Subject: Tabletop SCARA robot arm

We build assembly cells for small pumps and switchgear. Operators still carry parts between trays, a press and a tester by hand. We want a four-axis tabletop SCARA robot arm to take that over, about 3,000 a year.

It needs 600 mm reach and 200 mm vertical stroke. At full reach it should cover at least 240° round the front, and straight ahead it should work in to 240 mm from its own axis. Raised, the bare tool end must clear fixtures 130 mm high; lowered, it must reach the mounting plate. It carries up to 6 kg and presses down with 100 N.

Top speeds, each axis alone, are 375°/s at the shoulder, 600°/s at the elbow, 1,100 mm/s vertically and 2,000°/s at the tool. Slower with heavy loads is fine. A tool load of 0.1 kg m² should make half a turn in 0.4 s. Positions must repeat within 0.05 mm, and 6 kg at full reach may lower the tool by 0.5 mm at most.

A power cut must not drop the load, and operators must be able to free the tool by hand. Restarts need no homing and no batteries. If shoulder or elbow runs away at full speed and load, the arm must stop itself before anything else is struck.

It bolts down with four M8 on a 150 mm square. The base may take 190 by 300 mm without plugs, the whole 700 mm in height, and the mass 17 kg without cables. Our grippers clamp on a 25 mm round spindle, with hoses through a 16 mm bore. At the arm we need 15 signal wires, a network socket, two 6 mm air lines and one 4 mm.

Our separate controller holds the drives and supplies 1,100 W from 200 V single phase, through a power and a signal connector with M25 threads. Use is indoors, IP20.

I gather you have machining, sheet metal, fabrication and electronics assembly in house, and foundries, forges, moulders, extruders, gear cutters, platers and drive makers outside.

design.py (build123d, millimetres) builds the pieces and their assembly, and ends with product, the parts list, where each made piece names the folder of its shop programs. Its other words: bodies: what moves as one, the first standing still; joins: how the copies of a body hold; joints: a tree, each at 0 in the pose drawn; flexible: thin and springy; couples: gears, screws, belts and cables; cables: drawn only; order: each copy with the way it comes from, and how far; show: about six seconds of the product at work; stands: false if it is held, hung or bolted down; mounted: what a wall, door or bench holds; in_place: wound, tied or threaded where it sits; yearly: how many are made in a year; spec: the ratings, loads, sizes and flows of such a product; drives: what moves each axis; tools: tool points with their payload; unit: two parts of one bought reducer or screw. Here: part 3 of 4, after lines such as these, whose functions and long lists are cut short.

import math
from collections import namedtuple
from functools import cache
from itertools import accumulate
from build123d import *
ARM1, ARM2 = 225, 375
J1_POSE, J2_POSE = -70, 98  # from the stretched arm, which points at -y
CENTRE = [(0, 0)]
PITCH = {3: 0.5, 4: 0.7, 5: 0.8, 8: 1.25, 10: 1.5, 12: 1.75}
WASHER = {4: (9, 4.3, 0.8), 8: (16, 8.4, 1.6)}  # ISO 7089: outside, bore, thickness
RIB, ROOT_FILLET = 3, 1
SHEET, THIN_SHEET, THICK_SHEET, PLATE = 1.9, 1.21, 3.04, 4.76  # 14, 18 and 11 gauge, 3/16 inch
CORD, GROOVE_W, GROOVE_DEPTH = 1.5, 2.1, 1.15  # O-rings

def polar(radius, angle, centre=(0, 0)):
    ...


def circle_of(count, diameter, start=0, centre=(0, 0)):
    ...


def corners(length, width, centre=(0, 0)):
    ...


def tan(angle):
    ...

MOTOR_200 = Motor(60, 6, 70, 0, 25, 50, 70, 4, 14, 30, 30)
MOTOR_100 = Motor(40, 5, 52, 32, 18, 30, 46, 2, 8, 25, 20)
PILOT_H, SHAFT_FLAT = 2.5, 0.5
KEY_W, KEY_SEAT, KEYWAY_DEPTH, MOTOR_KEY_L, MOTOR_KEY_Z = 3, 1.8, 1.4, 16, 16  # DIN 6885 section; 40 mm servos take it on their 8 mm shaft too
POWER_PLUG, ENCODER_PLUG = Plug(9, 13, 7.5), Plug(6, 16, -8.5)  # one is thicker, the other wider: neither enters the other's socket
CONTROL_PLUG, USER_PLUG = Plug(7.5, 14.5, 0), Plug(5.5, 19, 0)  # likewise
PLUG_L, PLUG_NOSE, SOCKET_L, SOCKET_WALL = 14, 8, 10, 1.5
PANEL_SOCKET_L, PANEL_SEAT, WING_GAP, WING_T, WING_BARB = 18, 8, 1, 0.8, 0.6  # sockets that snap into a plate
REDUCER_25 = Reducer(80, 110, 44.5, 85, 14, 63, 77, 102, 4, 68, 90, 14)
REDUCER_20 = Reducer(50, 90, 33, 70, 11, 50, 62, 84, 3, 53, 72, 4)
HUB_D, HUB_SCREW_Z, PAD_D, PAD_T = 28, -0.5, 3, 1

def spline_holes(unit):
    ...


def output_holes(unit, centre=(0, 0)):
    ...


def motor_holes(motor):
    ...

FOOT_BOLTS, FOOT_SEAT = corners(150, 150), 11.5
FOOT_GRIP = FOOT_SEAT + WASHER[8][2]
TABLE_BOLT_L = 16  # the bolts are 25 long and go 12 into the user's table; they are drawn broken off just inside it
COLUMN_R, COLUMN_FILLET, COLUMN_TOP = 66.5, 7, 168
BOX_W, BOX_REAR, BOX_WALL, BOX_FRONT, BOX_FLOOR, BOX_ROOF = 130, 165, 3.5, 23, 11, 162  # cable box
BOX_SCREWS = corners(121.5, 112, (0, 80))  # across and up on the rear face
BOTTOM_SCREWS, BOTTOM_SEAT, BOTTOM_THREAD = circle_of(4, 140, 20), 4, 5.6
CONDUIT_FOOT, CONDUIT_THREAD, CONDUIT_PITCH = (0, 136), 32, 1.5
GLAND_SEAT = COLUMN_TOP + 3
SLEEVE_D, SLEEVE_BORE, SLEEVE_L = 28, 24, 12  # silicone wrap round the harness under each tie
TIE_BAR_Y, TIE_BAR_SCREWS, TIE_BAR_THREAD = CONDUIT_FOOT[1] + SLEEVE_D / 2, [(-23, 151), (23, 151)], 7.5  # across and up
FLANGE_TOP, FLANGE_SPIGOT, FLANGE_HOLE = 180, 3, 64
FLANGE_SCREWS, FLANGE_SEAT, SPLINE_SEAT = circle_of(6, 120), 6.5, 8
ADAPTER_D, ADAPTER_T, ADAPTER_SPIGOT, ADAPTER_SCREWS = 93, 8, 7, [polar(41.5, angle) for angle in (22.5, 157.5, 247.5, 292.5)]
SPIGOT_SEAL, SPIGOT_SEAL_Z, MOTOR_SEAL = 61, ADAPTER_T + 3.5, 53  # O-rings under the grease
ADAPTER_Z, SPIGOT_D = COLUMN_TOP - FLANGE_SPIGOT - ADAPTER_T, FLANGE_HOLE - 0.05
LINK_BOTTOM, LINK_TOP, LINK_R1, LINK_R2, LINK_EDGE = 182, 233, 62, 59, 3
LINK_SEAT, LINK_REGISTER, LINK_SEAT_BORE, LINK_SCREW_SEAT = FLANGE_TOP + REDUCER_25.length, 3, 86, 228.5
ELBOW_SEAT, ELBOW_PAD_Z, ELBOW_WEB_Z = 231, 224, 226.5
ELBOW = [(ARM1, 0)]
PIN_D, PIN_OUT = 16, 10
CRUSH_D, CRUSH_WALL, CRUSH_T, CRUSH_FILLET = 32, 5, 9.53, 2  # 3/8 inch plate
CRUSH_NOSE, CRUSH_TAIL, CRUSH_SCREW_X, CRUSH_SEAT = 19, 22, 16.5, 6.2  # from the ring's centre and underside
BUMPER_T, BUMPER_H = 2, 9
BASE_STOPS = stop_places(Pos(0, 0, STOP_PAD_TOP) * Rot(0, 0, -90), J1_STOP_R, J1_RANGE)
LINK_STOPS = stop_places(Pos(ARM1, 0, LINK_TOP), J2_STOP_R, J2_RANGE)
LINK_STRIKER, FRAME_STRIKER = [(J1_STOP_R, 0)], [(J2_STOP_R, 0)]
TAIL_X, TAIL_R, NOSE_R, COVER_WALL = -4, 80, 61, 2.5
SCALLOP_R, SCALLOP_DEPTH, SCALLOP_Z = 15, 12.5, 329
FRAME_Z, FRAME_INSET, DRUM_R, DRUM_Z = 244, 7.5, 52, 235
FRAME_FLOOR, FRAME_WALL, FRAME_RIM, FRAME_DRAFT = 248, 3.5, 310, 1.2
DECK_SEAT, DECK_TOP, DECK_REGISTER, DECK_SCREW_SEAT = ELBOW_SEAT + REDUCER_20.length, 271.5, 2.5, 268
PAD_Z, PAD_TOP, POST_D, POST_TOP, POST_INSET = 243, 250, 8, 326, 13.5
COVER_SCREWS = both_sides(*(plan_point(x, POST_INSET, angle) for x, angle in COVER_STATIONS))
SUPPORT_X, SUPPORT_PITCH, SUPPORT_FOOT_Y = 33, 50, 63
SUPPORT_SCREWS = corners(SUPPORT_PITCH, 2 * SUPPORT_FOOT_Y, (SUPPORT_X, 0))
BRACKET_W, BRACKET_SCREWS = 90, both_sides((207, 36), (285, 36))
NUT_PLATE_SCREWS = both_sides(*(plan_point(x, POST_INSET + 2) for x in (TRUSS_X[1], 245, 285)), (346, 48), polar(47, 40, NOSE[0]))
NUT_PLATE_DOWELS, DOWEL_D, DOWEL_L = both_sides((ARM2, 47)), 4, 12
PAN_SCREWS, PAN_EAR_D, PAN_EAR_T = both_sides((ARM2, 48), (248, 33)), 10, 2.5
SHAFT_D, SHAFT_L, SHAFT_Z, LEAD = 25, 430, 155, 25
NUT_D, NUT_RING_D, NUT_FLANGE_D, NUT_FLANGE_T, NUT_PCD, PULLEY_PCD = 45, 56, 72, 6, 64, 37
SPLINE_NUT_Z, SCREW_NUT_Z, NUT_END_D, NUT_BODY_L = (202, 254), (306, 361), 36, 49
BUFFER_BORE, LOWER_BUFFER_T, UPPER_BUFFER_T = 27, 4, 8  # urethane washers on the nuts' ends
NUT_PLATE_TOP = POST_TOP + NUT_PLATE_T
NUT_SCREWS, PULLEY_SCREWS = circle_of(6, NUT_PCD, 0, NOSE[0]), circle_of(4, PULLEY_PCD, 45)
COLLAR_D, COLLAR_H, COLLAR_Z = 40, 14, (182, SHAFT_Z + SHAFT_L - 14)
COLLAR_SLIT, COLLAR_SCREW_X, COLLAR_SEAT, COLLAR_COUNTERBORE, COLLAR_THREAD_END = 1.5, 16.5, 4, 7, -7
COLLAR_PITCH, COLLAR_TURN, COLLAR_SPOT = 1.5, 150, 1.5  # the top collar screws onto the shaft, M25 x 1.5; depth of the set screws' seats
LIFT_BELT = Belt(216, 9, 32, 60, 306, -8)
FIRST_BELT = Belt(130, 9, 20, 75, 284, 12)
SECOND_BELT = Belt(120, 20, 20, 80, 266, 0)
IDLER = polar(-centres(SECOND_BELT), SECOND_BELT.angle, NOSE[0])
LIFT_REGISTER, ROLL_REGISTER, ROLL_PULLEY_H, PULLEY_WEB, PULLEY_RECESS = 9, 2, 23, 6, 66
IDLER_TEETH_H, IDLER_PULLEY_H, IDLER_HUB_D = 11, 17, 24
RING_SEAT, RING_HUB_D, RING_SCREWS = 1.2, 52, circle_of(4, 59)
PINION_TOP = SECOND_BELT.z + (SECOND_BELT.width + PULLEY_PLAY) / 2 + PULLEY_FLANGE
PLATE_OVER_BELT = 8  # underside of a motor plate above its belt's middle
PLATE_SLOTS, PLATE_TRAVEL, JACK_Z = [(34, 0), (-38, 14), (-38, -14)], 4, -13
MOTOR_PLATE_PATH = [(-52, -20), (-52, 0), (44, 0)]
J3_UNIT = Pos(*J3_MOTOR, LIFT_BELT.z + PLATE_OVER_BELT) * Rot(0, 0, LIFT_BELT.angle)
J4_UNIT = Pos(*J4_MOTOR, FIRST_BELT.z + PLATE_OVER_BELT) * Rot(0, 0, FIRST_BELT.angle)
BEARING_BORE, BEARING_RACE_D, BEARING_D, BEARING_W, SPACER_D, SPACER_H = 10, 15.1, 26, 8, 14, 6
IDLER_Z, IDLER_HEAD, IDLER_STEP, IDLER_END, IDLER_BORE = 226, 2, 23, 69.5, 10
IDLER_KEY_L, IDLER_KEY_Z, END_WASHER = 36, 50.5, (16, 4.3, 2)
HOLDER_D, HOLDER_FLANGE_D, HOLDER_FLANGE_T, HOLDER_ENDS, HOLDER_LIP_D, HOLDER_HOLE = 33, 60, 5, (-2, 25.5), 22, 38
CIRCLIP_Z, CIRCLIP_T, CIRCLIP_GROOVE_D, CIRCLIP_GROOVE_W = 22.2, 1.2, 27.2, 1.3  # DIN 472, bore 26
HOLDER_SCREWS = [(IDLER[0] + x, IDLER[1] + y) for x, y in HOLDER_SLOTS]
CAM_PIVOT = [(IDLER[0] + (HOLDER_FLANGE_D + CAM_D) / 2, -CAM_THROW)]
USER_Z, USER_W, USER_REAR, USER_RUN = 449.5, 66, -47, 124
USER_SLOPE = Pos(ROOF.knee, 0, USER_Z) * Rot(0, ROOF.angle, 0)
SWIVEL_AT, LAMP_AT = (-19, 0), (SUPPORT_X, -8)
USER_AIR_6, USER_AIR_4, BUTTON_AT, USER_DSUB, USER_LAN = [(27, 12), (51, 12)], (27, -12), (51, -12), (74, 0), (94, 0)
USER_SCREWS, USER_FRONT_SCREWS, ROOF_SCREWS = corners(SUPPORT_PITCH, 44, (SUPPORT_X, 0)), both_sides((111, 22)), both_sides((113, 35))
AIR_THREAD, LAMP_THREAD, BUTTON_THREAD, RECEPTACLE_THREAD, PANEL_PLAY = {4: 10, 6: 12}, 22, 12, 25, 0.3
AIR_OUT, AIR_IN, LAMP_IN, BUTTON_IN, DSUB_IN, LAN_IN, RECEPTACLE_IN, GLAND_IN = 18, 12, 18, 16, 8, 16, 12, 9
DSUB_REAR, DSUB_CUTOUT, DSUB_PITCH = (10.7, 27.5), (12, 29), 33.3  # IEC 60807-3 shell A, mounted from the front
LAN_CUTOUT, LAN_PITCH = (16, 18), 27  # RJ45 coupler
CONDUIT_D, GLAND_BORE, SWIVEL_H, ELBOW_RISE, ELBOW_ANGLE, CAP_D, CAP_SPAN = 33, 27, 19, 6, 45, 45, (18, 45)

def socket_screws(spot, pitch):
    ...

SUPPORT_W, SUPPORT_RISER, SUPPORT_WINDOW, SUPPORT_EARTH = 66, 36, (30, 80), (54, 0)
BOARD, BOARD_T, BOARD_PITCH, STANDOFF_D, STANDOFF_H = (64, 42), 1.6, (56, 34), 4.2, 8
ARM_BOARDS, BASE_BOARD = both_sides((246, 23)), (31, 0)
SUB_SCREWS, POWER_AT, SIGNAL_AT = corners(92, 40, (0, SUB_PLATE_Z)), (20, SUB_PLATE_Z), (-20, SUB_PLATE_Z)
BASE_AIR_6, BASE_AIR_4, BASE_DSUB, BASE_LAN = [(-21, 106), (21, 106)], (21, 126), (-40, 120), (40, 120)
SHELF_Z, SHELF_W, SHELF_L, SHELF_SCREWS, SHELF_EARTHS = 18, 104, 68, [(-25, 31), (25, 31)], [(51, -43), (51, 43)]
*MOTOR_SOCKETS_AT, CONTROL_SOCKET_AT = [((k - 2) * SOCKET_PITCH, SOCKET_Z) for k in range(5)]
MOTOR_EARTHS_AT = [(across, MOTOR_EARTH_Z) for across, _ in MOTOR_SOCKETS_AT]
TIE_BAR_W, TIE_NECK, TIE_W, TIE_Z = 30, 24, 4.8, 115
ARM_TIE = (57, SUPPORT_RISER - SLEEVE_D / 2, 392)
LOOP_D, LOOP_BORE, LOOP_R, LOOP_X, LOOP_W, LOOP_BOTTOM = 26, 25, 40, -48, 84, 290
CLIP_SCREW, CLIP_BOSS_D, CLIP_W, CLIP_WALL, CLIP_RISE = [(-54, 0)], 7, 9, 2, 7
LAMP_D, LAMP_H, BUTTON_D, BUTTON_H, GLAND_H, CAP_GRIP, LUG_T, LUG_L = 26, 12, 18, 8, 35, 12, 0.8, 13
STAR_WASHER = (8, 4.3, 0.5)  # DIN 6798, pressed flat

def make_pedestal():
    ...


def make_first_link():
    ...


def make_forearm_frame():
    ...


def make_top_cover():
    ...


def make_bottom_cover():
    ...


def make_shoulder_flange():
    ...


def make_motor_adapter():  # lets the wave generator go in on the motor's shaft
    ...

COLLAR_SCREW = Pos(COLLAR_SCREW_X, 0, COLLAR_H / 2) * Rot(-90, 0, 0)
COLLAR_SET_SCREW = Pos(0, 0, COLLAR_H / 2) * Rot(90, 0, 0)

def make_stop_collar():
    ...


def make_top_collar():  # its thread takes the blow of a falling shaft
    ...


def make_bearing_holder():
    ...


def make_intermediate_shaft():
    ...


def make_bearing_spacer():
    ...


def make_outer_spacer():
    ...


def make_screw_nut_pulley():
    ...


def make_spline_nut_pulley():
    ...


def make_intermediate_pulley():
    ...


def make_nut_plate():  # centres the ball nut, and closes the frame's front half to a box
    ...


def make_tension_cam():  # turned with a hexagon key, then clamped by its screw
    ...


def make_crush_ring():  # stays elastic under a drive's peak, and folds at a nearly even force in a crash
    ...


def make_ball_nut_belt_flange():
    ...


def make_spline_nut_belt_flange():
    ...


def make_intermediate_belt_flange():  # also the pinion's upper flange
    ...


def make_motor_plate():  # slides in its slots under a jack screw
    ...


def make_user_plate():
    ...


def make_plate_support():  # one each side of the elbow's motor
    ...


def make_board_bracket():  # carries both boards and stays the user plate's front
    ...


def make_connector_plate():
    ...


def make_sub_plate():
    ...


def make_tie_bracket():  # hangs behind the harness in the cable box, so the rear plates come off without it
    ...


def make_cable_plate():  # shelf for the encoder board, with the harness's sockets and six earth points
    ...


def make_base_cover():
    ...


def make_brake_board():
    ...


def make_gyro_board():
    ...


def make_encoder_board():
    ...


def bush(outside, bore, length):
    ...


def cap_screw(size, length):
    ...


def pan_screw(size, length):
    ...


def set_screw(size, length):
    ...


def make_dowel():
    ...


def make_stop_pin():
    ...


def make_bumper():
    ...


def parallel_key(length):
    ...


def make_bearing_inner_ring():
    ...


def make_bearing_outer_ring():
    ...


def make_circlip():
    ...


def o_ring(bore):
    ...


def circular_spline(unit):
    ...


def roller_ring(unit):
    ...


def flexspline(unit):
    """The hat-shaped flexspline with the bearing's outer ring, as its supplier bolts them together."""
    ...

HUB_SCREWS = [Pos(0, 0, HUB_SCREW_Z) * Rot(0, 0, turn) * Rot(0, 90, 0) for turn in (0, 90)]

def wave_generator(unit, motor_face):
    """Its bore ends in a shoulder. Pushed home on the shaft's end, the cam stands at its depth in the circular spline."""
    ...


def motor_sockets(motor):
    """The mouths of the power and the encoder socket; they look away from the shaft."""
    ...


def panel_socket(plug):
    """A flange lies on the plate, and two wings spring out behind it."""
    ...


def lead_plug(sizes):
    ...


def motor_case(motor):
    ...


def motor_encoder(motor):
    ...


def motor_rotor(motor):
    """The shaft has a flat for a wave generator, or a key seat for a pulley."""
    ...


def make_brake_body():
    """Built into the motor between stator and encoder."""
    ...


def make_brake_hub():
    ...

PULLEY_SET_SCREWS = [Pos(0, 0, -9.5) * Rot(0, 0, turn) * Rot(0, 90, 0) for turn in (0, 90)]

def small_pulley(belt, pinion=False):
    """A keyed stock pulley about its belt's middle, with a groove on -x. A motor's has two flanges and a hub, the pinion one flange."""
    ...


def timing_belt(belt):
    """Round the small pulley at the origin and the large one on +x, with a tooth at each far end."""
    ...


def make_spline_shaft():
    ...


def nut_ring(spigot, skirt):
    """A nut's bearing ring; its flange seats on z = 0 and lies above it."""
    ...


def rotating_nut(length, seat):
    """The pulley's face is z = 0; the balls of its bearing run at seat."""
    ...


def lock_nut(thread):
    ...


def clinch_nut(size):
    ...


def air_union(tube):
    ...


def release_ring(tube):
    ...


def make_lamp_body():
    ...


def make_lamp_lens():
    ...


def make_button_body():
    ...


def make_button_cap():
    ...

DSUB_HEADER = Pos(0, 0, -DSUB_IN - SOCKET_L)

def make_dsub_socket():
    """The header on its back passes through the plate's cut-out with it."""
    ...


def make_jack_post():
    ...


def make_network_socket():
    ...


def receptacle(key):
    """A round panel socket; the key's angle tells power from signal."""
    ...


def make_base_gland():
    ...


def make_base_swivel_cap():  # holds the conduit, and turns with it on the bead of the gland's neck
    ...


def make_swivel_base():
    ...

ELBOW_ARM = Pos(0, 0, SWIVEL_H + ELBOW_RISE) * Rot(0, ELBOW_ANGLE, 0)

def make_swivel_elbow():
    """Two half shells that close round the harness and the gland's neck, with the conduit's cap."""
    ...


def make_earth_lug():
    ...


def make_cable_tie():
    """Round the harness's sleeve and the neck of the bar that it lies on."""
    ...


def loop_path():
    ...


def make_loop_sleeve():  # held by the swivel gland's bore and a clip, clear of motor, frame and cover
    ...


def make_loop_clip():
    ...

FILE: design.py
# ======== Places
BASE, AS_BUILT = Pos(0, 0, TABLE_BOLT_L - FOOT_GRIP), Location()
OVER = Rot(180, 0, 0)
LINK = BASE * Rot(0, 0, J1_POSE - 90)
ARM = LINK * Pos(ARM1, 0) * Rot(0, 0, J2_POSE)
QUILL = ARM * Pos(ARM2, 0)
REAR = BASE * Plane((0, BOX_REAR, 0), x_dir=(-1, 0, 0), z_dir=(0, 1, 0)).location
SHELF = BASE * Pos(0, BOX_REAR, SHELF_Z) * Rot(0, 0, -90)
REDUCER_AT = {1: BASE * Pos(0, 0, FLANGE_TOP) * Rot(0, 0, 90), 2: ARM * Pos(0, 0, DECK_SEAT) * OVER}

REDUCER = {1: REDUCER_25, 2: REDUCER_20}
UNITS = [ARM * J3_UNIT, ARM * J4_UNIT]
MOTOR = {1: MOTOR_200, 2: MOTOR_200, 3: MOTOR_100, 4: MOTOR_100}
MOTOR_AT = {1: BASE * Pos(0, 0, ADAPTER_Z) * Rot(0, 0, 90), 2: ARM * Pos(0, 0, DECK_TOP) * OVER,
            3: UNITS[0] * Pos(0, 0, PLATE) * Rot(0, 180, 0), 4: UNITS[1] * Pos(0, 0, PLATE) * Rot(0, 180, 0)}
PLUGS = {axis: [MOTOR_AT[axis] * mouth for mouth in motor_sockets(MOTOR[axis])] for axis in MOTOR}
MOTOR_PULLEYS = [unit * Pos(0, 0, -PLATE_OVER_BELT) for unit in UNITS]
IDLER_AT, IDLER_PULLEY = ARM * Pos(*IDLER, IDLER_Z), ARM * Pos(*IDLER, PINION_TOP + THIN_SHEET)
SPLINE_NUT = QUILL * Pos(0, 0, SPLINE_NUT_Z[1]) * Rot(0, 0, SECOND_BELT.angle + 180 / SECOND_BELT.large)
SCREW_NUT = QUILL * Pos(0, 0, SCREW_NUT_Z[0]) * Rot(0, 0, LIFT_BELT.angle + 180 / LIFT_BELT.large)
COLLARS = [QUILL * Pos(0, 0, z) * Rot(0, 0, COLLAR_TURN) for z in COLLAR_Z]
STOPS = [BASE * stop for stop in BASE_STOPS] + [LINK * stop for stop in LINK_STOPS]
JACK_TIP = PLATE_SLOTS[1][0] - RIB / 2 + JACK_Z * tan(FRAME_DRAFT)
FLAT_PANEL, SLOPE_PANEL = ARM * Pos(0, 0, USER_Z + SHEET), ARM * USER_SLOPE * Pos(0, 0, SHEET)
REAR_PANEL, SUB_PANEL = REAR * Pos(0, 0, SHEET), REAR * Pos(0, 0, 2 * SHEET)
BEHIND = Pos(0, 0, -SHEET) * OVER
AIR_6 = [SLOPE_PANEL * Pos(*spot) for spot in USER_AIR_6] + [REAR_PANEL * Pos(*spot) for spot in BASE_AIR_6]
AIR_4 = [SLOPE_PANEL * Pos(*USER_AIR_4), REAR_PANEL * Pos(*BASE_AIR_4)]
DSUBS = [SLOPE_PANEL * Pos(*USER_DSUB), REAR_PANEL * Pos(*BASE_DSUB)]
LANS = [SLOPE_PANEL * Pos(*USER_LAN), REAR_PANEL * Pos(*BASE_LAN)]
LAMP, BUTTON, SWIVEL = FLAT_PANEL * Pos(*LAMP_AT), SLOPE_PANEL * Pos(*BUTTON_AT), FLAT_PANEL * Pos(*SWIVEL_AT)
POWER, SIGNAL = SUB_PANEL * Pos(*POWER_AT), SUB_PANEL * Pos(*SIGNAL_AT)
BRAKE_BOARD, GYRO_BOARD = [ARM * Pos(*spot, NUT_PLATE_TOP + STANDOFF_H) for spot in ARM_BOARDS]
ENCODER_BOARD = SHELF * Pos(*BASE_BOARD, STANDOFF_H) * Rot(0, 0, 90)
BOARDS = [BRAKE_BOARD, GYRO_BOARD, ENCODER_BOARD]
SHELF_WALL = REAR * Pos(0, 0, -SHELF_L)
*MOTOR_SOCKETS, CONTROL_SOCKET = [SHELF_WALL * Pos(-across, up, -SHEET - PANEL_SEAT) for across, up in (*MOTOR_SOCKETS_AT, CONTROL_SOCKET_AT)]
MAIN_EARTH, HARNESS_EARTH = [SHELF * Pos(*spot, SHEET) * Rot(0, 0, 180) for spot in SHELF_EARTHS]
ARM_EARTH = ARM * Pos(SUPPORT_X, SUPPORT_EARTH[0], POST_TOP + THICK_SHEET) * Rot(0, 0, -10)
MOTOR_EARTHS = [SHELF_WALL * Pos(-across, up) * Rot(0, 0, -90) for across, up in MOTOR_EARTHS_AT]
EARTHS = [MAIN_EARTH, HARNESS_EARTH, ARM_EARTH, *MOTOR_EARTHS]
TIE_BRACKET = REAR * Pos(0, 0, TIE_BAR_Y - BOX_REAR)
TIES = [BASE * Pos(*CONDUIT_FOOT, TIE_Z) * Rot(0, 0, 90), ARM * Plane(ARM_TIE, x_dir=(0, 1, 0), z_dir=(-1, 0, 0)).location]


def conduit_heading(j1, j2):
    """The way from the swivel to the base's gland, against the forearm."""
    forearm = Rot(0, 0, j1 - 90) * Pos(ARM1, 0) * Rot(0, 0, j2)
    gland = (forearm.inverse() * Pos(*CONDUIT_FOOT)).position
    return math.degrees(math.atan2(gland.Y - SWIVEL_AT[1], gland.X - SWIVEL_AT[0])) % 360


def arch_bearing(j1, j2):
    """How far the conduit's arch has swung about the base's gland from straight ahead."""
    return conduit_heading(j1, j2) - 180 + j1 + j2


SWIVEL_POSE, ARCH_POSE = conduit_heading(J1_POSE, J2_POSE), arch_bearing(J1_POSE, J2_POSE)
SWIVEL_ELBOW = SWIVEL * Rot(0, 0, SWIVEL_POSE)
BASE_GLAND = BASE * Pos(*CONDUIT_FOOT, GLAND_SEAT) * Rot(0, 0, 90)
BASE_SWIVEL = BASE_GLAND * Rot(0, 0, ARCH_POSE)


def pattern(frame, spots, z, piece, turn=AS_BUILT):
    return [frame * Pos(x, y, z) * turn * piece for x, y in spots]


def at_each(frames, piece, shift=AS_BUILT):
    return [frame * shift * piece for frame in frames]


def socket_nuts(place, pitch):
    return pattern(place, socket_screws((0, 0), pitch), -SHEET, lock_nut(3), OVER)


def spline_seals(axis):
    unit = REDUCER[axis]
    return [REDUCER_AT[axis] * Pos(0, 0, z) * o_ring(unit.seal) for z in (GROOVE_DEPTH / 2, unit.spline_h - GROOVE_DEPTH / 2)]


def output_seal(axis):
    return REDUCER_AT[axis] * Pos(0, 0, REDUCER[axis].length - GROOVE_DEPTH / 2) * o_ring(REDUCER[axis].output_seal)


if __name__ == "__main__":
    large, small = [MOTOR_AT[1], MOTOR_AT[2]], [MOTOR_AT[3], MOTOR_AT[4]]
    on_key, on_shaft = [Pos(0, 0, MOTOR_100.shaft / 2 + 4 + proud) for proud in (KEY_W - KEY_SEAT, 0)]
    bearings = [IDLER_AT, IDLER_AT * Pos(0, 0, BEARING_W + SPACER_H)]
    assembly = Compound(children=[
        BASE * make_pedestal(),  # Pedestal
        *pattern(BASE, FOOT_BOLTS, FOOT_SEAT, bush(*WASHER[8])),  # Table washer
        *pattern(BASE, FOOT_BOLTS, FOOT_GRIP, cap_screw(8, TABLE_BOLT_L)),  # Table bolt
        BASE * Pos(0, 0, BOTTOM_SEAT - THIN_SHEET) * make_base_cover(),  # Base cover
        *pattern(BASE, BOTTOM_SCREWS, BOTTOM_SEAT - THIN_SHEET, pan_screw(3, 6), OVER),  # Base cover screw
        BASE * Pos(0, 0, COLUMN_TOP) * make_shoulder_flange(),  # Shoulder flange
        *pattern(BASE, FLANGE_SCREWS, COLUMN_TOP + FLANGE_SEAT, cap_screw(5, 16)),  # Flange screw
        BASE * Pos(0, 0, ADAPTER_Z) * make_motor_adapter(),  # Motor adapter
        BASE * Pos(0, 0, ADAPTER_Z + SPIGOT_SEAL_Z) * o_ring(SPIGOT_SEAL),  # Adapter O-ring
        BASE * Pos(0, 0, ADAPTER_Z + GROOVE_DEPTH / 2) * o_ring(MOTOR_SEAL),  # Motor O-ring
        *pattern(BASE, ADAPTER_SCREWS, ADAPTER_Z, cap_screw(4, 16), OVER),  # Adapter screw
        *at_each(large, motor_case(MOTOR_200)),  # Arm motor stator
        *at_each(large, motor_encoder(MOTOR_200)),  # Arm motor encoder
        *at_each(large, motor_rotor(MOTOR_200)),  # Arm motor rotor
        *[screw for motor in large for screw in pattern(motor, motor_holes(MOTOR_200), -MOTOR_200.flange, cap_screw(4, 12), OVER)],  # Arm motor screw
        *at_each([*[power for power, _ in PLUGS.values()], *MOTOR_SOCKETS], lead_plug(POWER_PLUG)),  # Power plug
        *at_each([encoder for _, encoder in PLUGS.values()], lead_plug(ENCODER_PLUG)),  # Encoder plug
        *at_each(REDUCER_AT.values(), set_screw(4, 6), HUB_SCREWS[0] * Pos(0, 0, MOTOR_200.shaft / 2 - SHAFT_FLAT + 6)),  # Flat set screw
        *at_each(REDUCER_AT.values(), bush(PAD_D, 0, PAD_T), HUB_SCREWS[1] * Pos(0, 0, MOTOR_200.shaft / 2)),  # Brass pad
        *at_each(REDUCER_AT.values(), set_screw(4, 6), HUB_SCREWS[1] * Pos(0, 0, MOTOR_200.shaft / 2 + PAD_T + 6)),  # Pad set screw
        REDUCER_AT[1] * circular_spline(REDUCER_25),  # J1 circular spline
        REDUCER_AT[1] * roller_ring(REDUCER_25),  # J1 cross roller ring
        LINK * Pos(0, 0, FLANGE_TOP) * flexspline(REDUCER_25),  # J1 flexspline
        REDUCER_AT[1] * wave_generator(REDUCER_25, ADAPTER_Z - FLANGE_TOP),  # J1 wave generator
        *spline_seals(1),  # J1 spline O-ring
        output_seal(1),  # J1 output O-ring
        *pattern(BASE, spline_holes(REDUCER_25), COLUMN_TOP + SPLINE_SEAT, cap_screw(4, 25), OVER),  # J1 spline screw
        *pattern(LINK, output_holes(REDUCER_25), LINK_SCREW_SEAT, cap_screw(4, 12)),  # J1 output screw
        LINK * make_first_link(),  # First link
        *pattern(LINK, LINK_STRIKER, LINK_BOTTOM - PIN_OUT, make_stop_pin()),  # Stop pin
        *pattern(ARM, FRAME_STRIKER, FRAME_Z - PIN_OUT, make_stop_pin()),  # Stop pin
        *at_each(STOPS, make_crush_ring()),  # Crush ring
        *at_each(STOPS, cap_screw(3, 12), Pos(CRUSH_SCREW_X, 0, CRUSH_SEAT)),  # Crush ring screw
        *at_each(STOPS, make_bumper(), Pos(-CRUSH_NOSE - BUMPER_T / 2, 0, CRUSH_T / 2)),  # Bumper
        REDUCER_AT[2] * circular_spline(REDUCER_20),  # J2 circular spline
        REDUCER_AT[2] * roller_ring(REDUCER_20),  # J2 cross roller ring
        LINK * Pos(ARM1, 0, DECK_SEAT) * OVER * flexspline(REDUCER_20),  # J2 flexspline
        REDUCER_AT[2] * wave_generator(REDUCER_20, DECK_SEAT - DECK_TOP),  # J2 wave generator
        *spline_seals(2),  # J2 spline O-ring
        output_seal(2),  # J2 output O-ring
        *pattern(ARM, spline_holes(REDUCER_20), DECK_SCREW_SEAT, cap_screw(3, 25)),  # J2 spline screw
        *pattern(LINK, output_holes(REDUCER_20, ELBOW[0]), ELBOW_PAD_Z, cap_screw(3, 16), OVER),  # J2 output screw
        ARM * make_forearm_frame(),  # Forearm frame
        QUILL * Pos(0, 0, SHAFT_Z) * make_spline_shaft(),  # Spline shaft
        QUILL * Pos(0, 0, PAD_Z) * OVER * nut_ring(5, 22),  # Spline nut bearing
        SPLINE_NUT * OVER * rotating_nut(SPLINE_NUT_Z[1] - SPLINE_NUT_Z[0], SPLINE_NUT_Z[1] - PAD_Z),  # Spline nut
        QUILL * Pos(0, 0, NUT_PLATE_TOP) * nut_ring(15, 12),  # Ball nut bearing
        SCREW_NUT * rotating_nut(SCREW_NUT_Z[1] - SCREW_NUT_Z[0], NUT_PLATE_TOP - SCREW_NUT_Z[0]),  # Ball nut
        *pattern(ARM, NUT_SCREWS, PAD_Z - NUT_FLANGE_T, cap_screw(4, 12), OVER),  # Nut flange screw
        *pattern(ARM, NUT_SCREWS, NUT_PLATE_TOP + NUT_FLANGE_T, cap_screw(4, 12)),  # Nut flange screw
        SPLINE_NUT * make_spline_nut_pulley(),  # Spline nut pulley
        SCREW_NUT * OVER * make_screw_nut_pulley(),  # Ball nut pulley
        *pattern(SPLINE_NUT, PULLEY_SCREWS, PULLEY_WEB, cap_screw(4, 12)),  # Pulley screw
        SPLINE_NUT * Pos(0, 0, RING_SEAT - THICK_SHEET) * make_spline_nut_belt_flange(),  # Spline nut belt flange
        *pattern(SPLINE_NUT, RING_SCREWS, PULLEY_WEB, cap_screw(3, 8)),  # Belt flange screw
        SCREW_NUT * OVER * Pos(0, 0, PULLEY_WEB) * make_ball_nut_belt_flange(),  # Ball nut belt flange
        *pattern(SCREW_NUT * OVER, PULLEY_SCREWS, PULLEY_WEB + THIN_SHEET, cap_screw(4, 12)),  # Pulley screw
        QUILL * Pos(0, 0, SPLINE_NUT_Z[0]) * OVER * bush(NUT_END_D, BUFFER_BORE, LOWER_BUFFER_T),  # Lower buffer
        QUILL * Pos(0, 0, SCREW_NUT_Z[1]) * bush(NUT_END_D, BUFFER_BORE, UPPER_BUFFER_T),  # Upper buffer
        ARM * Pos(0, 0, POST_TOP) * make_nut_plate(),  # Nut plate
        *pattern(ARM, NUT_PLATE_DOWELS, POST_TOP - DOWEL_L / 2, make_dowel()),  # Dowel
        *pattern(ARM, NUT_PLATE_SCREWS, NUT_PLATE_TOP, cap_screw(4, 16)),  # Nut plate screw
        COLLARS[0] * make_stop_collar(),  # Stop collar
        COLLARS[1] * make_top_collar(),  # Top collar
        *at_each(COLLARS, set_screw(4, 8), COLLAR_SET_SCREW * Pos(0, 0, SHAFT_D / 2 - COLLAR_SPOT + 8)),  # Collar set screw
        *at_each(COLLARS, cap_screw(3, 12), COLLAR_SCREW * Pos(0, 0, COLLAR_SEAT)),  # Collar screw
        *at_each(UNITS, make_motor_plate()),  # Motor plate
        *[washer for unit in UNITS for washer in pattern(unit, PLATE_SLOTS, PLATE, bush(*WASHER[4]))],  # Slot washer
        *[screw for unit in UNITS for screw in pattern(unit, PLATE_SLOTS, PLATE + WASHER[4][2], cap_screw(4, 12))],  # Motor plate screw
        *at_each(UNITS, lock_nut(4), Pos(MOTOR_PLATE_PATH[0][0] - PLATE, 0, JACK_Z) * Rot(0, -90, 0)),  # Tension nut
        *at_each(UNITS, cap_screw(4, 25), Pos(JACK_TIP - 25, 0, JACK_Z) * Rot(0, -90, 0)),  # Tension screw
        *at_each(small, motor_case(MOTOR_100)),  # Shaft motor stator
        *at_each(small, motor_encoder(MOTOR_100)),  # Shaft motor encoder
        *at_each(small, motor_rotor(MOTOR_100), Rot(0, 0, 180)),  # Shaft motor rotor
        *[screw for motor in small for screw in pattern(motor, motor_holes(MOTOR_100), -MOTOR_100.flange, cap_screw(4, 10), OVER)],  # Shaft motor screw
        MOTOR_PULLEYS[0] * small_pulley(LIFT_BELT),  # J3 motor pulley
        MOTOR_PULLEYS[1] * small_pulley(FIRST_BELT),  # J4 motor pulley
        *at_each(small, parallel_key(MOTOR_KEY_L), Rot(0, 0, 180) * Pos(MOTOR_100.shaft / 2 - KEY_SEAT, 0, MOTOR_KEY_Z)),  # Motor key
        *[pulley * way * seat * set_screw(3, 4) for pulley in MOTOR_PULLEYS for way, seat in zip(PULLEY_SET_SCREWS, (on_key, on_shaft))],  # Pulley set screw
        *at_each(small, make_brake_body()),  # Brake body
        *at_each(small, make_brake_hub()),  # Brake hub
        MOTOR_PULLEYS[0] * timing_belt(LIFT_BELT),  # J3 belt
        MOTOR_PULLEYS[1] * timing_belt(FIRST_BELT),  # J4 first belt
        ARM * Pos(*IDLER, SECOND_BELT.z) * timing_belt(SECOND_BELT),  # J4 second belt
        IDLER_AT * make_bearing_holder(),  # Bearing holder
        *pattern(ARM, HOLDER_SCREWS, PAD_Z - HOLDER_FLANGE_T, bush(*WASHER[4]), OVER),  # Slot washer
        *pattern(ARM, HOLDER_SCREWS, PAD_Z - HOLDER_FLANGE_T - WASHER[4][2], cap_screw(4, 12), OVER),  # Holder screw
        *pattern(ARM, CAM_PIVOT, PAD_Z - THICK_SHEET, make_tension_cam()),  # Tension cam
        *pattern(ARM, CAM_PIVOT, PAD_Z - THICK_SHEET, cap_screw(4, 10), OVER),  # Cam screw
        IDLER_AT * make_intermediate_shaft(),  # Intermediate shaft
        *at_each(bearings, make_bearing_inner_ring()),  # Bearing inner ring
        *at_each(bearings, make_bearing_outer_ring()),  # Bearing outer ring
        *at_each(bearings, make_bearing_spacer(), Pos(0, 0, BEARING_W)),  # Bearing spacer
        IDLER_AT * Pos(0, 0, BEARING_W) * make_outer_spacer(),  # Outer spacer
        IDLER_AT * Pos(0, 0, CIRCLIP_Z) * make_circlip(),  # Circlip
        IDLER_AT * Pos(IDLER_BORE / 2 - KEY_SEAT, 0, IDLER_KEY_Z) * parallel_key(IDLER_KEY_L),  # Parallel key
        ARM * Pos(*IDLER, SECOND_BELT.z) * small_pulley(SECOND_BELT, pinion=True),  # Pinion pulley
        ARM * Pos(*IDLER, PINION_TOP) * make_intermediate_belt_flange(),  # Intermediate belt flange
        IDLER_PULLEY * make_intermediate_pulley(),  # Intermediate pulley
        IDLER_PULLEY * Pos(0, 0, IDLER_PULLEY_H) * bush(*END_WASHER),  # End washer
        IDLER_PULLEY * Pos(0, 0, IDLER_PULLEY_H + END_WASHER[2]) * cap_screw(4, 10),  # End screw
        ARM * make_board_bracket(),  # Board bracket
        *[ARM * Pos(SUPPORT_X, 0) * Rot(0, 0, turn) * make_plate_support() for turn in (90, -90)],  # Plate support
        *pattern(ARM, BRACKET_SCREWS, NUT_PLATE_TOP + SHEET, cap_screw(4, 10)),  # Bracket screw
        *pattern(ARM, SUPPORT_SCREWS, POST_TOP + THICK_SHEET, cap_screw(4, 10)),  # Bracket screw
        BRAKE_BOARD * make_brake_board(),  # Brake board
        GYRO_BOARD * make_gyro_board(),  # Gyro board
        ENCODER_BOARD * make_encoder_board(),  # Encoder board
        *[post for board in BOARDS for post in pattern(board, corners(*BOARD_PITCH), -STANDOFF_H, bush(STANDOFF_D, 3, STANDOFF_H))],  # Standoff
        *[screw for board in BOARDS for screw in pattern(board, corners(*BOARD_PITCH), BOARD_T, pan_screw(3, 6))],  # Board screw
        ARM * make_user_plate(),  # User plate
        *pattern(FLAT_PANEL, USER_SCREWS, 0, pan_screw(4, 8)),  # User plate screw
        *pattern(SLOPE_PANEL, USER_FRONT_SCREWS, 0, pan_screw(3, 6)),  # Stay screw
        *at_each(AIR_6, air_union(6)),  # Large air union
        *at_each(AIR_6, release_ring(6)),  # Large release ring
        *at_each(AIR_4, air_union(4)),  # Small air union
        *at_each(AIR_4, release_ring(4)),  # Small release ring
        *at_each([*AIR_6, BUTTON], lock_nut(AIR_THREAD[6]), BEHIND),  # Lock nut M12
        *at_each(AIR_4, lock_nut(AIR_THREAD[4]), BEHIND),  # Lock nut M10
        *at_each(DSUBS, make_dsub_socket()),  # User socket
        *at_each(DSUBS, lead_plug(USER_PLUG), DSUB_HEADER),  # User plug
        *[post for dsub in DSUBS for post in pattern(dsub, socket_screws((0, 0), DSUB_PITCH), 1, make_jack_post())],  # Jack post
        *at_each(LANS, make_network_socket()),  # Network socket
        *[screw for lan in LANS for screw in pattern(lan, socket_screws((0, 0), LAN_PITCH), 2, pan_screw(3, 8))],  # Socket screw
        *[nut for dsub, lan in zip(DSUBS, LANS) for nut in socket_nuts(dsub, DSUB_PITCH) + socket_nuts(lan, LAN_PITCH)],  # Socket nut
        LAMP * make_lamp_body(),  # Lamp body
        LAMP * make_lamp_lens(),  # Lamp lens
        LAMP * BEHIND * lock_nut(LAMP_THREAD),  # Lock nut M22
        BUTTON * make_button_body(),  # Brake release switch
        BUTTON * make_button_cap(),  # Brake release button
        SWIVEL * make_swivel_base(),  # Swivel gland
        SWIVEL_ELBOW * make_swivel_elbow(),  # Swivel elbow
        TIE_BRACKET * make_tie_bracket(),  # Tie bracket
        *pattern(TIE_BRACKET, TIE_BAR_SCREWS, SHEET, pan_screw(4, 8)),  # Tie bracket screw
        SWIVEL * BEHIND * lock_nut(CONDUIT_THREAD),  # Lock nut M32
        BASE_GLAND * make_base_gland(),  # Base gland
        BASE_SWIVEL * make_base_swivel_cap(),  # Base swivel cap
        ARM * make_top_cover(),  # Top cover
        *pattern(ARM, COVER_SCREWS, SCALLOP_Z, bush(*WASHER[4])),  # Cover washer
        *pattern(ARM, COVER_SCREWS, SCALLOP_Z + WASHER[4][2], cap_screw(4, 10)),  # Top cover screw
        *pattern(ARM * USER_SLOPE, ROOF_SCREWS, COVER_WALL, pan_screw(3, 8)),  # Roof screw
        ARM * make_bottom_cover(),  # Bottom cover
        *pattern(ARM, PAN_SCREWS, FRAME_Z - PAN_EAR_T, pan_screw(3, 8), OVER),  # Bottom cover screw
        REAR * make_connector_plate(),  # Connector plate
        REAR_PANEL * make_sub_plate(),  # Sub plate
        SHELF * make_cable_plate(),  # Cable plate
        *at_each(MOTOR_SOCKETS, panel_socket(POWER_PLUG)),  # Motor socket
        CONTROL_SOCKET * panel_socket(CONTROL_PLUG),  # Control socket
        CONTROL_SOCKET * lead_plug(CONTROL_PLUG),  # Control plug
        *pattern(REAR_PANEL, BOX_SCREWS + SHELF_SCREWS, 0, pan_screw(4, 8)),  # Rear screw
        *pattern(SUB_PANEL, SUB_SCREWS, 0, pan_screw(4, 8)),  # Rear screw
        POWER * receptacle(90),  # Power connector
        SIGNAL * receptacle(210),  # Signal connector
        *at_each([POWER, SIGNAL], lock_nut(RECEPTACLE_THREAD), BEHIND),  # Lock nut M25
        *at_each(EARTHS, make_earth_lug()),  # Earth terminal
        *at_each(EARTHS, bush(*STAR_WASHER), Pos(0, 0, LUG_T)),  # Earth washer
        *at_each(EARTHS, pan_screw(4, 8), Pos(0, 0, LUG_T + STAR_WASHER[2])),  # Earth screw
        *at_each(TIES, bush(SLEEVE_D, SLEEVE_BORE, SLEEVE_L), Pos(0, 0, -SLEEVE_L / 2)),  # Harness sleeve
        ARM * make_loop_sleeve(),  # Loop sleeve
        ARM * make_loop_clip(),  # Loop clip
        *pattern(ARM, CLIP_SCREW, DECK_TOP + CLIP_WALL, pan_screw(3, 8)),  # Loop clip screw
        *at_each(TIES, make_cable_tie()),  # Cable tie
        *pattern(ARM_EARTH, CENTRE, -THICK_SHEET, clinch_nut(4), OVER),  # Clinch nut
        *pattern(ARM, USER_SCREWS, USER_Z - THICK_SHEET, clinch_nut(4), OVER),  # Clinch nut
        *at_each([MAIN_EARTH, HARNESS_EARTH, *MOTOR_EARTHS], clinch_nut(4), BEHIND),  # Clinch nut
        *pattern(REAR, SHELF_SCREWS, -SHEET, clinch_nut(4), OVER),  # Clinch nut
        *pattern(REAR, SUB_SCREWS, 0, clinch_nut(4), OVER),  # Clinch nut
        *pattern(SLOPE_PANEL, USER_FRONT_SCREWS + ROOF_SCREWS, -2 * SHEET, clinch_nut(3), OVER),  # Stay nut
    ])


ARCH_RUN, ARCH_TOP, ARCH_FOOT = 152, 558, 400
TUBE_END = AIR_IN - 10  # each air tube is pushed 10 into its union
LANES = circle_of(3, 6) + circle_of(11, 18)  # where each line lies in the bundle; the motors' power leads are its core
# The lines are tied untwisted with the arm stretched ahead and both swivels at mid-travel; between the ties they lie loose and greased.
# The forearm's swivel twists them up to 169 degrees each way, the base's 97. Were none of that to pass into the arch, the 470 mm from
# elbow to tie and the 285 mm from the base's tie up to the arch would take 360 and 340 degrees a metre. The leads are robot cable for that
# twist and for bends of 7 diameters; in the loop the power leads keep 7.4.
DRAW_OUT = 100  # each line has a bight in the base, so that the rear unit comes out this far to be unplugged
# Where each board's sockets stand; the leads end there in keyed plugs that are not drawn
BRAKE_PLUGS = {"control": (18, 0), "J3 brake": (-22, 7), "J4 brake": (-22, -7), "lamp": (-8, 14), "button": (-8, -14)}
GYRO_PLUGS = {"bus": (-22, 0)}
ENCODER_PLUGS = {"controller": (0, 14), 1: (17, -12), 2: (0, -12), 3: (-17, -12), 4: (-22, 0), "gyro": (22, 0)}


def passing(body, place, lane=(0, 0), way=1, twist=0):
    """A line passes a place along its z axis; the bundle turns about that axis by twist degrees a mm."""
    (x, y), rate = lane, math.radians(twist)
    point = place * Pos(x, y)
    return [body, list(point.position), list(((point * Pos(-y * rate, x * rate, way)).position - point.position).normalized())]

def laid_along(body, d, *points, radius=None):
    """A cable in straight runs from point to point, bent at each to over three diameters."""
    points = [p.position if isinstance(p, Location) else Vector(p) for p in points]
    ways = [(b - a).normalized() for a, b in zip(points, points[1:])]
    through = [(points[0], ways[0])]
    for corner, before, after in zip(points[1:], ways, ways[1:]):
        reach = (radius or 3.3 * d) * tan(before.get_angle(after) / 2)
        through += [(corner - before * reach, before), (corner + after * reach, after)]
    through.append((points[-1], ways[-1]))
    kept = through[:1] + [b for a, b in zip(through, through[1:]) if (b[0] - a[0]).dot(b[1]) > 0.5]
    return [[body, list(point), list(way)] for point, way in kept]


def lead_end(place, depth, straight):
    """A terminal at depth along a place's z axis, and the end of the straight run out of it."""
    return [place * Pos(0, 0, depth), place * Pos(0, 0, depth + math.copysign(straight, depth))]


def arch(lane=(0, 0)):
    """From the top of the upright over to the swivel's cap."""
    crown = SWIVEL_ELBOW * Pos(ARCH_RUN, 0, ARCH_TOP - USER_Z - SHEET) * Rot(0, 90, 0)
    return [passing("swivel", place, lane, -1) for place in (crown, SWIVEL_ELBOW * ELBOW_ARM * Pos(0, 0, CAP_SPAN[1] - CAP_GRIP + 1))]


def upright(lane):
    """From the base's gland to the arch, evenly twisted."""
    twist = ARCH_POSE / (ARCH_FOOT - TIE_Z)
    return [passing(body, TIES[0] * Pos(0, 0, z - TIE_Z) * Rot(0, 0, twist * (z - TIE_Z)), lane, 1, twist)
            for body, z in (("base", GLAND_SEAT), ("base swivel", (GLAND_SEAT + ARCH_FOOT) / 2), ("base swivel", ARCH_FOOT))]


def service_loop(lane):
    """A line's way from the swivel's gland through the sleeve, evenly twisted, and its place under the tie."""
    left, across, through = loop_path().length, Vector(-1, 0, 0), []
    twist = (180 - SWIVEL_POSE) / left
    for edge in loop_path().order_edges():
        before, after = edge % 0, edge % 1
        place = ARM * Plane(edge @ 0, across, -before).location
        through.append(passing("forearm", place * Rot(0, 0, -twist * left), lane, -1, twist))
        left -= edge.length
        if edge.geom_type == GeomType.CIRCLE:
            across = across.rotate(Axis((0, 0, 0), before.cross(after)), before.get_angle(after))
    return through, ARM * Plane(ARM_TIE, across, -after).location * Pos(*lane)


def cable(d, colour, through):
    return {"d": d, "finish": f"{colour} plastic", "through": through}


def lead(body, d, colour, start, end):
    """A lead between two terminals on one body."""
    return cable(d, colour, laid_along(body, d, *start, *end[::-1]))


def harness_line(d, colour, lane, from_base, drop, run_on, to_forearm):
    """From a terminal in the base to one in the forearm; it runs straight for drop below the one tie and run_on past the other."""
    x, y = LANES[lane]
    below = laid_along("base", d, *from_base, TIES[0] * Pos(-x, y, -drop), TIES[0] * Pos(-x, y))
    knee = SWIVEL_ELBOW * Pos(x, y, SWIVEL_H + ELBOW_RISE - x * tan(ELBOW_ANGLE / 2))
    elbow = laid_along("swivel", d, SWIVEL_ELBOW * ELBOW_ARM * Pos(x, y, CAP_SPAN[0] + 5), knee, SWIVEL_ELBOW * Pos(x, y, 0), radius=LOOP_R - x)[1:-1]
    loop, tied = service_loop((x, y))
    above = laid_along("forearm", d, tied, tied * Pos(0, 0, -run_on), *to_forearm[::-1])
    return cable(d, colour, below + upright((-x, y)) + arch((x, y)) + elbow + loop + above)


def in_base(*points):
    return [BASE * Pos(*point) for point in points]


def in_arm(*points):
    return [ARM * Pos(*point) for point in points]


def plug_end(place, straight):
    return lead_end(place, PLUG_NOSE - PLUG_L, straight)


def socket_end(place, up, straight):
    return lead_end(place * Pos(0, up), PANEL_SOCKET_L, straight)


def board_end(board, spot, straight):
    return lead_end(board * Pos(*spot), BOARD_T, straight)


def power_end(angle, straight):
    return lead_end(POWER * Pos(*polar(6, angle)), -RECEPTACLE_IN, straight)


def signal_end(angle, straight):
    return lead_end(SIGNAL * Pos(*polar(5, angle)), -RECEPTACLE_IN, straight)


def earth_end(place, straight):
    return lead_end(place * Pos(0, 0, 2.5) * Rot(0, 90, 0), LUG_L, straight)


def brake_end(axis, straight):
    return lead_end(MOTOR_AT[axis] * Pos(0, 0, -MOTOR_100.body - MOTOR_100.brake / 2) * Rot(0, -90, 0), MOTOR_100.side / 2, straight)


CABLES = [
    cable(CONDUIT_D, "black", [passing("base swivel", BASE_SWIVEL * Pos(0, 0, z)) for z in (GLAND_H - CAP_GRIP + 1, ARCH_FOOT - GLAND_SEAT)] + arch()),
    # Motor power
    lead("base", 4, "orange", power_end(18, 6), socket_end(MOTOR_SOCKETS[0], -3, 6)),
    lead("base", 4, "orange", power_end(-54, 5), socket_end(MOTOR_SOCKETS[1], -3, 5)),
    lead("base", 4, "orange", power_end(-126, 8), socket_end(MOTOR_SOCKETS[2], -3, 6)),
    lead("base", 4, "orange", power_end(162, 8), socket_end(MOTOR_SOCKETS[3], -3, 8)),
    lead("base", 5, "orange", plug_end(MOTOR_SOCKETS[0], 85), plug_end(PLUGS[1][0], 112)),
    harness_line(5, "orange", 1, plug_end(MOTOR_SOCKETS[1], 39) + in_base((-29, 88, 90)), 23,
                 49, plug_end(PLUGS[2][0], 10)),
    harness_line(5, "orange", 0, plug_end(MOTOR_SOCKETS[2], 39) + in_base((-20, 91, 90)), 22,
                 17, plug_end(PLUGS[3][0], 10)),
    harness_line(5, "orange", 2, plug_end(MOTOR_SOCKETS[3], 39) + in_base((32, 91, 92)), 32,
                 13, plug_end(PLUGS[4][0], 11)),
    # Encoders and gyro
    lead("base", 6, "green", signal_end(0, 7) + in_base((21, 110, 90), (-31, 119, 59)), board_end(ENCODER_BOARD, ENCODER_PLUGS["controller"], 15)),
    lead("base", 4, "green", board_end(ENCODER_BOARD, ENCODER_PLUGS[1], 15) + in_base((66, 113, 133)), plug_end(PLUGS[1][1], 35)),
    harness_line(4, "green", 7, board_end(ENCODER_BOARD, ENCODER_PLUGS[2], 11) + in_base((-57, 168, 62)), 13,
                 23, plug_end(PLUGS[2][1], 17) + in_arm((72, -9, 368))),
    harness_line(4, "green", 4, board_end(ENCODER_BOARD, ENCODER_PLUGS[3], 7) + in_base((-34, 118, 51), (-75, 93, 100)), 21,
                 18, plug_end(PLUGS[3][1], 21) + in_arm((80, 58, 427))),
    harness_line(4, "green", 9, board_end(ENCODER_BOARD, ENCODER_PLUGS[4], 7) + in_base((-51, 136, 60), (-69, 149, 83)), 36,
                 9, plug_end(PLUGS[4][1], 21) + in_arm((76, 9, 389))),
    harness_line(4, "green", 5, board_end(ENCODER_BOARD, ENCODER_PLUGS["gyro"], 16) + in_base((-63, 149, 37)), 11,
                 9, board_end(GYRO_BOARD, GYRO_PLUGS["bus"], 40) + in_arm((98, 17, 385))),
    # Brakes, lamp and release button
    lead("base", 4, "grey", signal_end(180, 6), socket_end(CONTROL_SOCKET, 0, 6)),
    harness_line(4, "grey", 13, plug_end(CONTROL_SOCKET, 29) + in_base((23, 96, 92)), 18,
                 12, board_end(BRAKE_BOARD, BRAKE_PLUGS["control"], 9) + in_arm((138, 21, 424), (91, 22, 424))),
    lead("forearm", 3, "grey", board_end(BRAKE_BOARD, BRAKE_PLUGS["J3 brake"], 7), brake_end(3, 24)),
    lead("forearm", 3, "grey", board_end(BRAKE_BOARD, BRAKE_PLUGS["J4 brake"], 9), brake_end(4, 5)),
    lead("forearm", 3, "grey", board_end(BRAKE_BOARD, BRAKE_PLUGS["lamp"], 43), lead_end(LAMP, -LAMP_IN, 10)),
    lead("forearm", 3, "grey", board_end(BRAKE_BOARD, BRAKE_PLUGS["button"], 27), lead_end(BUTTON, -BUTTON_IN, 11)),
    # Earth
    lead("base", 3, "yellow", power_end(90, 11), earth_end(MAIN_EARTH, 10)),
    harness_line(3, "yellow", 6, earth_end(HARNESS_EARTH, 37) + in_base((61, 135, 92)), 28,
                 18, earth_end(ARM_EARTH, 6) + in_arm((69, 41, 356))),
    *[lead("base", 2, "yellow", socket_end(place, 4, 7) + [place * Pos(10, 18, 38)], earth_end(lug, 8))
      for place, lug in zip(MOTOR_SOCKETS, MOTOR_EARTHS)],
    # User lines
    harness_line(6, "grey", 10, plug_end(DSUBS[1] * DSUB_HEADER, 14) + in_base((31, 100, 70)), 49,
                 9, plug_end(DSUBS[0] * DSUB_HEADER, 17)),
    harness_line(5, "purple", 8, lead_end(LANS[1], -LAN_IN, 62), 57,
                 13, lead_end(LANS[0], -LAN_IN, 11) + in_arm((92, -5, 377))),
    harness_line(6, "blue", 12, lead_end(AIR_6[2], -TUBE_END, 14) + in_base((14, 61, 131), (-16, 112, 75)), 18,
                 18, lead_end(AIR_6[0], -TUBE_END, 15)),
    harness_line(6, "blue", 3, lead_end(AIR_6[3], -TUBE_END, 84) + in_base((36, 78, 87)), 25,
                 12, lead_end(AIR_6[1], -TUBE_END, 19) + in_arm((92, 17, 405))),
    harness_line(4, "white", 11, lead_end(AIR_4[1], -TUBE_END, 43) + in_base((34, 84, 97)), 26,
                 15, lead_end(AIR_4[0], -TUBE_END, 21)),
]


# ======== Product
def copies(name, last, first=1):
    return [f"{name}-{k}" for k in range(first, last + 1)]


def made(folder, material, finish):
    return {"folder": folder, "material": material, "finish": finish}


def bought(name, material, finish, grams, threads=()):
    return {"bought": name, "material": material, "finish": finish, "grams": grams, "threads": list(threads)}


def threads(size, z0, z1, spots=CENTRE, frame=AS_BUILT, pitch=None, male=False):
    return [{"male": male, "d": size, "pitch": pitch or PITCH[size], "from": list((frame * Pos(x, y, z0)).position), "to": list((frame * Pos(x, y, z1)).position)} for x, y in spots]


def hinge(name, on, moves, place, **more):
    return {"name": name, "type": "hinge", "on": on, "moves": moves, "at": list(place.position), "axis": [0, 0, 1], **more}


def put(names, way=None, travel=40):
    """A step of assembly; way is a direction, or a place whose z axis gives it."""
    step = {"put": [names] if isinstance(names, str) else names}
    if way is None:
        return step
    return {**step, "from": list(Plane(way).z_dir if isinstance(way, Location) else way), "travel": travel}


def reducer_pieces(axis, name, grams):
    unit = REDUCER[axis]
    hub = [thread for screw in HUB_SCREWS for thread in threads(4, HUB_D / 2, MOTOR_200.shaft / 2, frame=screw)]
    return {
        f"J{axis} circular spline": bought(name, "ductile iron", "blackened steel", grams[0]),
        f"J{axis} cross roller ring": bought(name, "bearing steel", "bright steel", grams[1],
                                             threads(unit.screw, unit.spline_h, unit.spline_h + 11, spline_holes(unit))),
        f"J{axis} flexspline": bought(name, "alloy steel", "blackened steel", grams[2], threads(unit.screw, unit.length, unit.length - 12, output_holes(unit))),
        f"J{axis} wave generator": bought(name, "bearing steel", "bright steel", grams[3], hub),
        f"J{axis} spline O-ring": {"bought": f"ORING {unit.seal}x{CORD}", "material": "rubber NBR"},
        f"J{axis} output O-ring": {"bought": f"ORING {unit.output_seal}x{CORD}", "material": "rubber NBR"},
    }


def motor_parts(kind, k):
    return [f"{kind} motor {part}-{k}" for part in ("stator", "encoder", "rotor")]


def wave_generator_steps(axis):
    flat, pad = [REDUCER_AT[axis] * screw for screw in HUB_SCREWS]
    return [put(f"J{axis} wave generator-1", REDUCER_AT[axis]), put(f"Flat set screw-{axis}", flat), put(f"Brass pad-{axis}", pad), put(f"Pad set screw-{axis}", pad)]


def reducer_steps(axis):
    way = REDUCER_AT[axis] * OVER
    return [put([f"J{axis} flexspline-1", f"J{axis} cross roller ring-1"]), put(f"J{axis} spline O-ring-2", way),
            put(f"J{axis} circular spline-1", way), put(f"J{axis} spline O-ring-1", way)]


def motor_unit_steps(k):
    ahead, behind = UNITS[k - 1] * Rot(0, 90, 0), UNITS[k - 1] * Rot(0, -90, 0)
    return [put(f"Motor plate-{k}"), put([*motor_parts("Shaft", k), f"Brake body-{k}", f"Brake hub-{k}"], UP, 50),
            put(copies("Shaft motor screw", 2 * k, 2 * k - 1), UP, 115), put(f"Motor key-{k}", ahead, 60), put(f"J{k + 2} motor pulley-1", DOWN),
            *[put(f"Pulley set screw-{2 * k - 1 + n}", UNITS[k - 1] * way, 60) for n, way in enumerate(PULLEY_SET_SCREWS)],
            {"group": f"jack {k}", "steps": [put(f"Tension screw-{k}"), put(f"Tension nut-{k}", ahead)]}, put(f"@jack {k}", behind)]


def user_line_steps(k, panel):
    steps = [put([f"Small air union-{k}", f"Small release ring-{k}"], panel), put(f"Lock nut M10-{k}", panel * OVER)]
    for n in (2 * k - 1, 2 * k):
        steps += [put([f"Large air union-{n}", f"Large release ring-{n}"], panel), put(f"Lock nut M12-{n}", panel * OVER)]
    return steps + [put(f"User socket-{k}", panel), put(copies("Jack post", 2 * k, 2 * k - 1), panel),
                    put(f"Network socket-{k}", panel), put(copies("Socket screw", 2 * k, 2 * k - 1), panel),
                    put(copies("Socket nut", 4 * k, 4 * k - 3), panel * OVER)]


def stop_steps(k):
    """A crush ring takes its bumper, and is pushed against the abutment while its screw is tightened."""
    return [{"group": f"stop {k}", "steps": [put(f"Crush ring-{k}"), put(f"Bumper-{k}", STOPS[k - 1] * Rot(0, -90, 0))]},
            put(f"@stop {k}", UP), put(f"Crush ring screw-{k}", UP)]


def tie_steps(k):
    return [{"put": [f"Harness sleeve-{k}"], "in_place": "wound"}, {"put": [f"Cable tie-{k}"], "in_place": "tied"}]


def move_to(j1, j2, j4, seconds):
    """A move to angles from the stretched arm; the conduit draws its swivels round."""
    swivels = {"conduit swivel": round(conduit_heading(j1, j2) - SWIVEL_POSE), "base swivel": round(arch_bearing(j1, j2) - ARCH_POSE)}
    return {"move": {"J1": j1 - J1_POSE, "J2": j2 - J2_POSE, "J4": j4, **swivels}, "seconds": seconds}


UP, DOWN = (0, 0, 1), (0, 0, -1)
DIP = [{"move": {"J3": -140}, "seconds": 0.5}, {"move": {"J3": 0}, "seconds": 0.5}]
ENCODER = "battery-less multi-turn absolute encoder"  # it keeps count of the motor's turns without power, so no axis needs homing
SERVO_200 = f"AC servo motor 200 W, 200 V, 0.637 N m, 5000 rpm, 60 mm flange, shaft seal, with {ENCODER}"
SERVO_100 = f"AC servo motor 100 W, 200 V, 0.318 N m, 5000 rpm, 40 mm flange, keyed shaft, with {ENCODER} and spring-applied brake 0.48 N m, 24 V"
SCREW_SPLINE = "ball screw and ball spline unit 25 x 25, hollow, 430 long, two rotary nuts on angular contact bearings"
SWIVEL_FITTING = "swivel conduit gland M32 x 1.5 with split clip-on 45 degree elbow, for corrugated conduit 33"
BASE_FITTING = "straight swivel conduit gland M32 x 1.5 with metal thread, for corrugated conduit 33"
PAINT, PLATED = "#d2d3d6 paint", "zinc steel"
# Medium thread lock goes on the base gland, on every set screw, on the screws of pulleys, belt flanges and crush rings, and on those
# of the user plate and its brackets. The covers' screws go in dry, M4 at 0.45 and M3 at 0.2 N m. Reducers and shaft are greased as they are fitted.
SCREWS = {
    "ISO4762 M3x8": ["Belt flange screw"], "ISO4762 M3x12": ["Collar screw", "Crush ring screw"], "ISO4762 M3x16": ["J2 output screw"],
    "ISO4762 M3x25": ["J2 spline screw"],
    "ISO4762 M4x10": ["Shaft motor screw", "Bracket screw", "Top cover screw", "End screw", "Cam screw"],
    "ISO4762 M4x12": ["Arm motor screw", "J1 output screw", "Nut flange screw", "Pulley screw", "Holder screw", "Motor plate screw"],
    "ISO4762 M4x16": ["Adapter screw", "Nut plate screw"], "ISO4762 M4x25": ["J1 spline screw", "Tension screw"],
    "ISO4762 M5x16": ["Flange screw"],
    "ISO7045 M3x6": ["Base cover screw", "Board screw", "Stay screw"], "ISO7045 M3x8": ["Bottom cover screw", "Socket screw", "Roof screw", "Loop clip screw"],
    "ISO7045 M4x8": ["User plate screw", "Rear screw", "Earth screw", "Tie bracket screw"],
    "ISO4026 M3x4": ["Pulley set screw"], "ISO4026 M4x6": ["Flat set screw", "Pad set screw"], "ISO4026 M4x8": ["Collar set screw"],
}
CLINCHED = {
    "Board bracket-1": copies("Standoff", 8) + copies("Stay nut", 4),
    "Plate support-1": copies("Clinch nut", 3),
    "Plate support-2": copies("Clinch nut", 5, 4),
    "Cable plate-1": copies("Standoff", 12, 9) + copies("Clinch nut", 13, 6),
    "Connector plate-1": copies("Clinch nut", 17, 14),
}

product = {
    "name": "SCARA robot arm, four axes, 600 mm reach",
    "yearly": 3000,
    "pieces": {
        "Pedestal": made("pedestal", "aluminium A380", PAINT),
        "First link": made("first_link", "aluminium A380", PAINT),
        "Forearm frame": made("forearm_frame", "aluminium A380", "#3c3d40 paint"),
        "Top cover": made("top_cover", "ABS V0", "#e4e5e8 plastic"),
        "Bottom cover": made("bottom_cover", "ABS V0", "#14209a plastic"),
        "Shoulder flange": made("shoulder_flange", "steel C45", "blackened steel"),
        "Motor adapter": made("motor_adapter", "aluminium 6061-T6", "aluminium"),
        "Stop collar": made("stop_collar", "free-cutting steel 11SMnPb30", "grey steel"),
        "Top collar": {**made("top_collar", "free-cutting steel 11SMnPb30", "grey steel"), "threads": threads(SHAFT_D, 0, COLLAR_H, pitch=COLLAR_PITCH)},
        "Tension cam": made("tension_cam", "steel DC01", PLATED),
        "Crush ring": made("crush_ring", "mild steel S235", PLATED),
        "Bearing holder": made("bearing_holder", "aluminium 6061-T6", "aluminium"),
        "Intermediate shaft": made("intermediate_shaft", "alloy steel 42CrMo4", "bright steel"),
        "Bearing spacer": made("bearing_spacer", "free-cutting steel 11SMnPb30", "blackened steel"),
        "Outer spacer": made("outer_spacer", "free-cutting steel 11SMnPb30", "blackened steel"),
        "Ball nut pulley": made("screw_nut_pulley", "aluminium 6061-T6", "aluminium"),
        "Spline nut pulley": made("spline_nut_pulley", "aluminium 6061-T6", "aluminium"),
        "Intermediate pulley": made("intermediate_pulley", "aluminium 6061-T6", "aluminium"),
        "Ball nut belt flange": made("ball_nut_belt_flange", "steel DC01", PLATED),
        "Spline nut belt flange": made("spline_nut_belt_flange", "steel DC01", PLATED),
        "Intermediate belt flange": made("intermediate_belt_flange", "steel DC01", PLATED),
        "Nut plate": made("nut_plate", "aluminium 6061-T6", "aluminium"),
        "Motor plate": made("motor_plate", "mild steel S235", PLATED),
        "User plate": made("user_plate", "steel DC01", "#4b4c4f paint"),
        "Tie bracket": made("tie_bracket", "steel DC01", PLATED),
        "Plate support": made("plate_support", "steel DC01", PLATED),
        "Board bracket": made("board_bracket", "steel DC01", PLATED),
        "Connector plate": made("connector_plate", "steel DC01", PLATED),
        "Sub plate": made("sub_plate", "steel DC01", PLATED),
        "Cable plate": made("cable_plate", "steel DC01", PLATED),
        "Base cover": made("base_cover", "steel DC01", PLATED),
        "Brake board": made("brake_board", "FR4", "green plastic"),
        "Gyro board": made("gyro_board", "FR4", "green plastic"),
        "Encoder board": made("encoder_board", "FR4", "green plastic"),
        "Arm motor stator": bought(SERVO_200, "aluminium", "dark grey paint", 620),
        "Arm motor encoder": bought(SERVO_200, "PBT-GF30", "black plastic", 70),
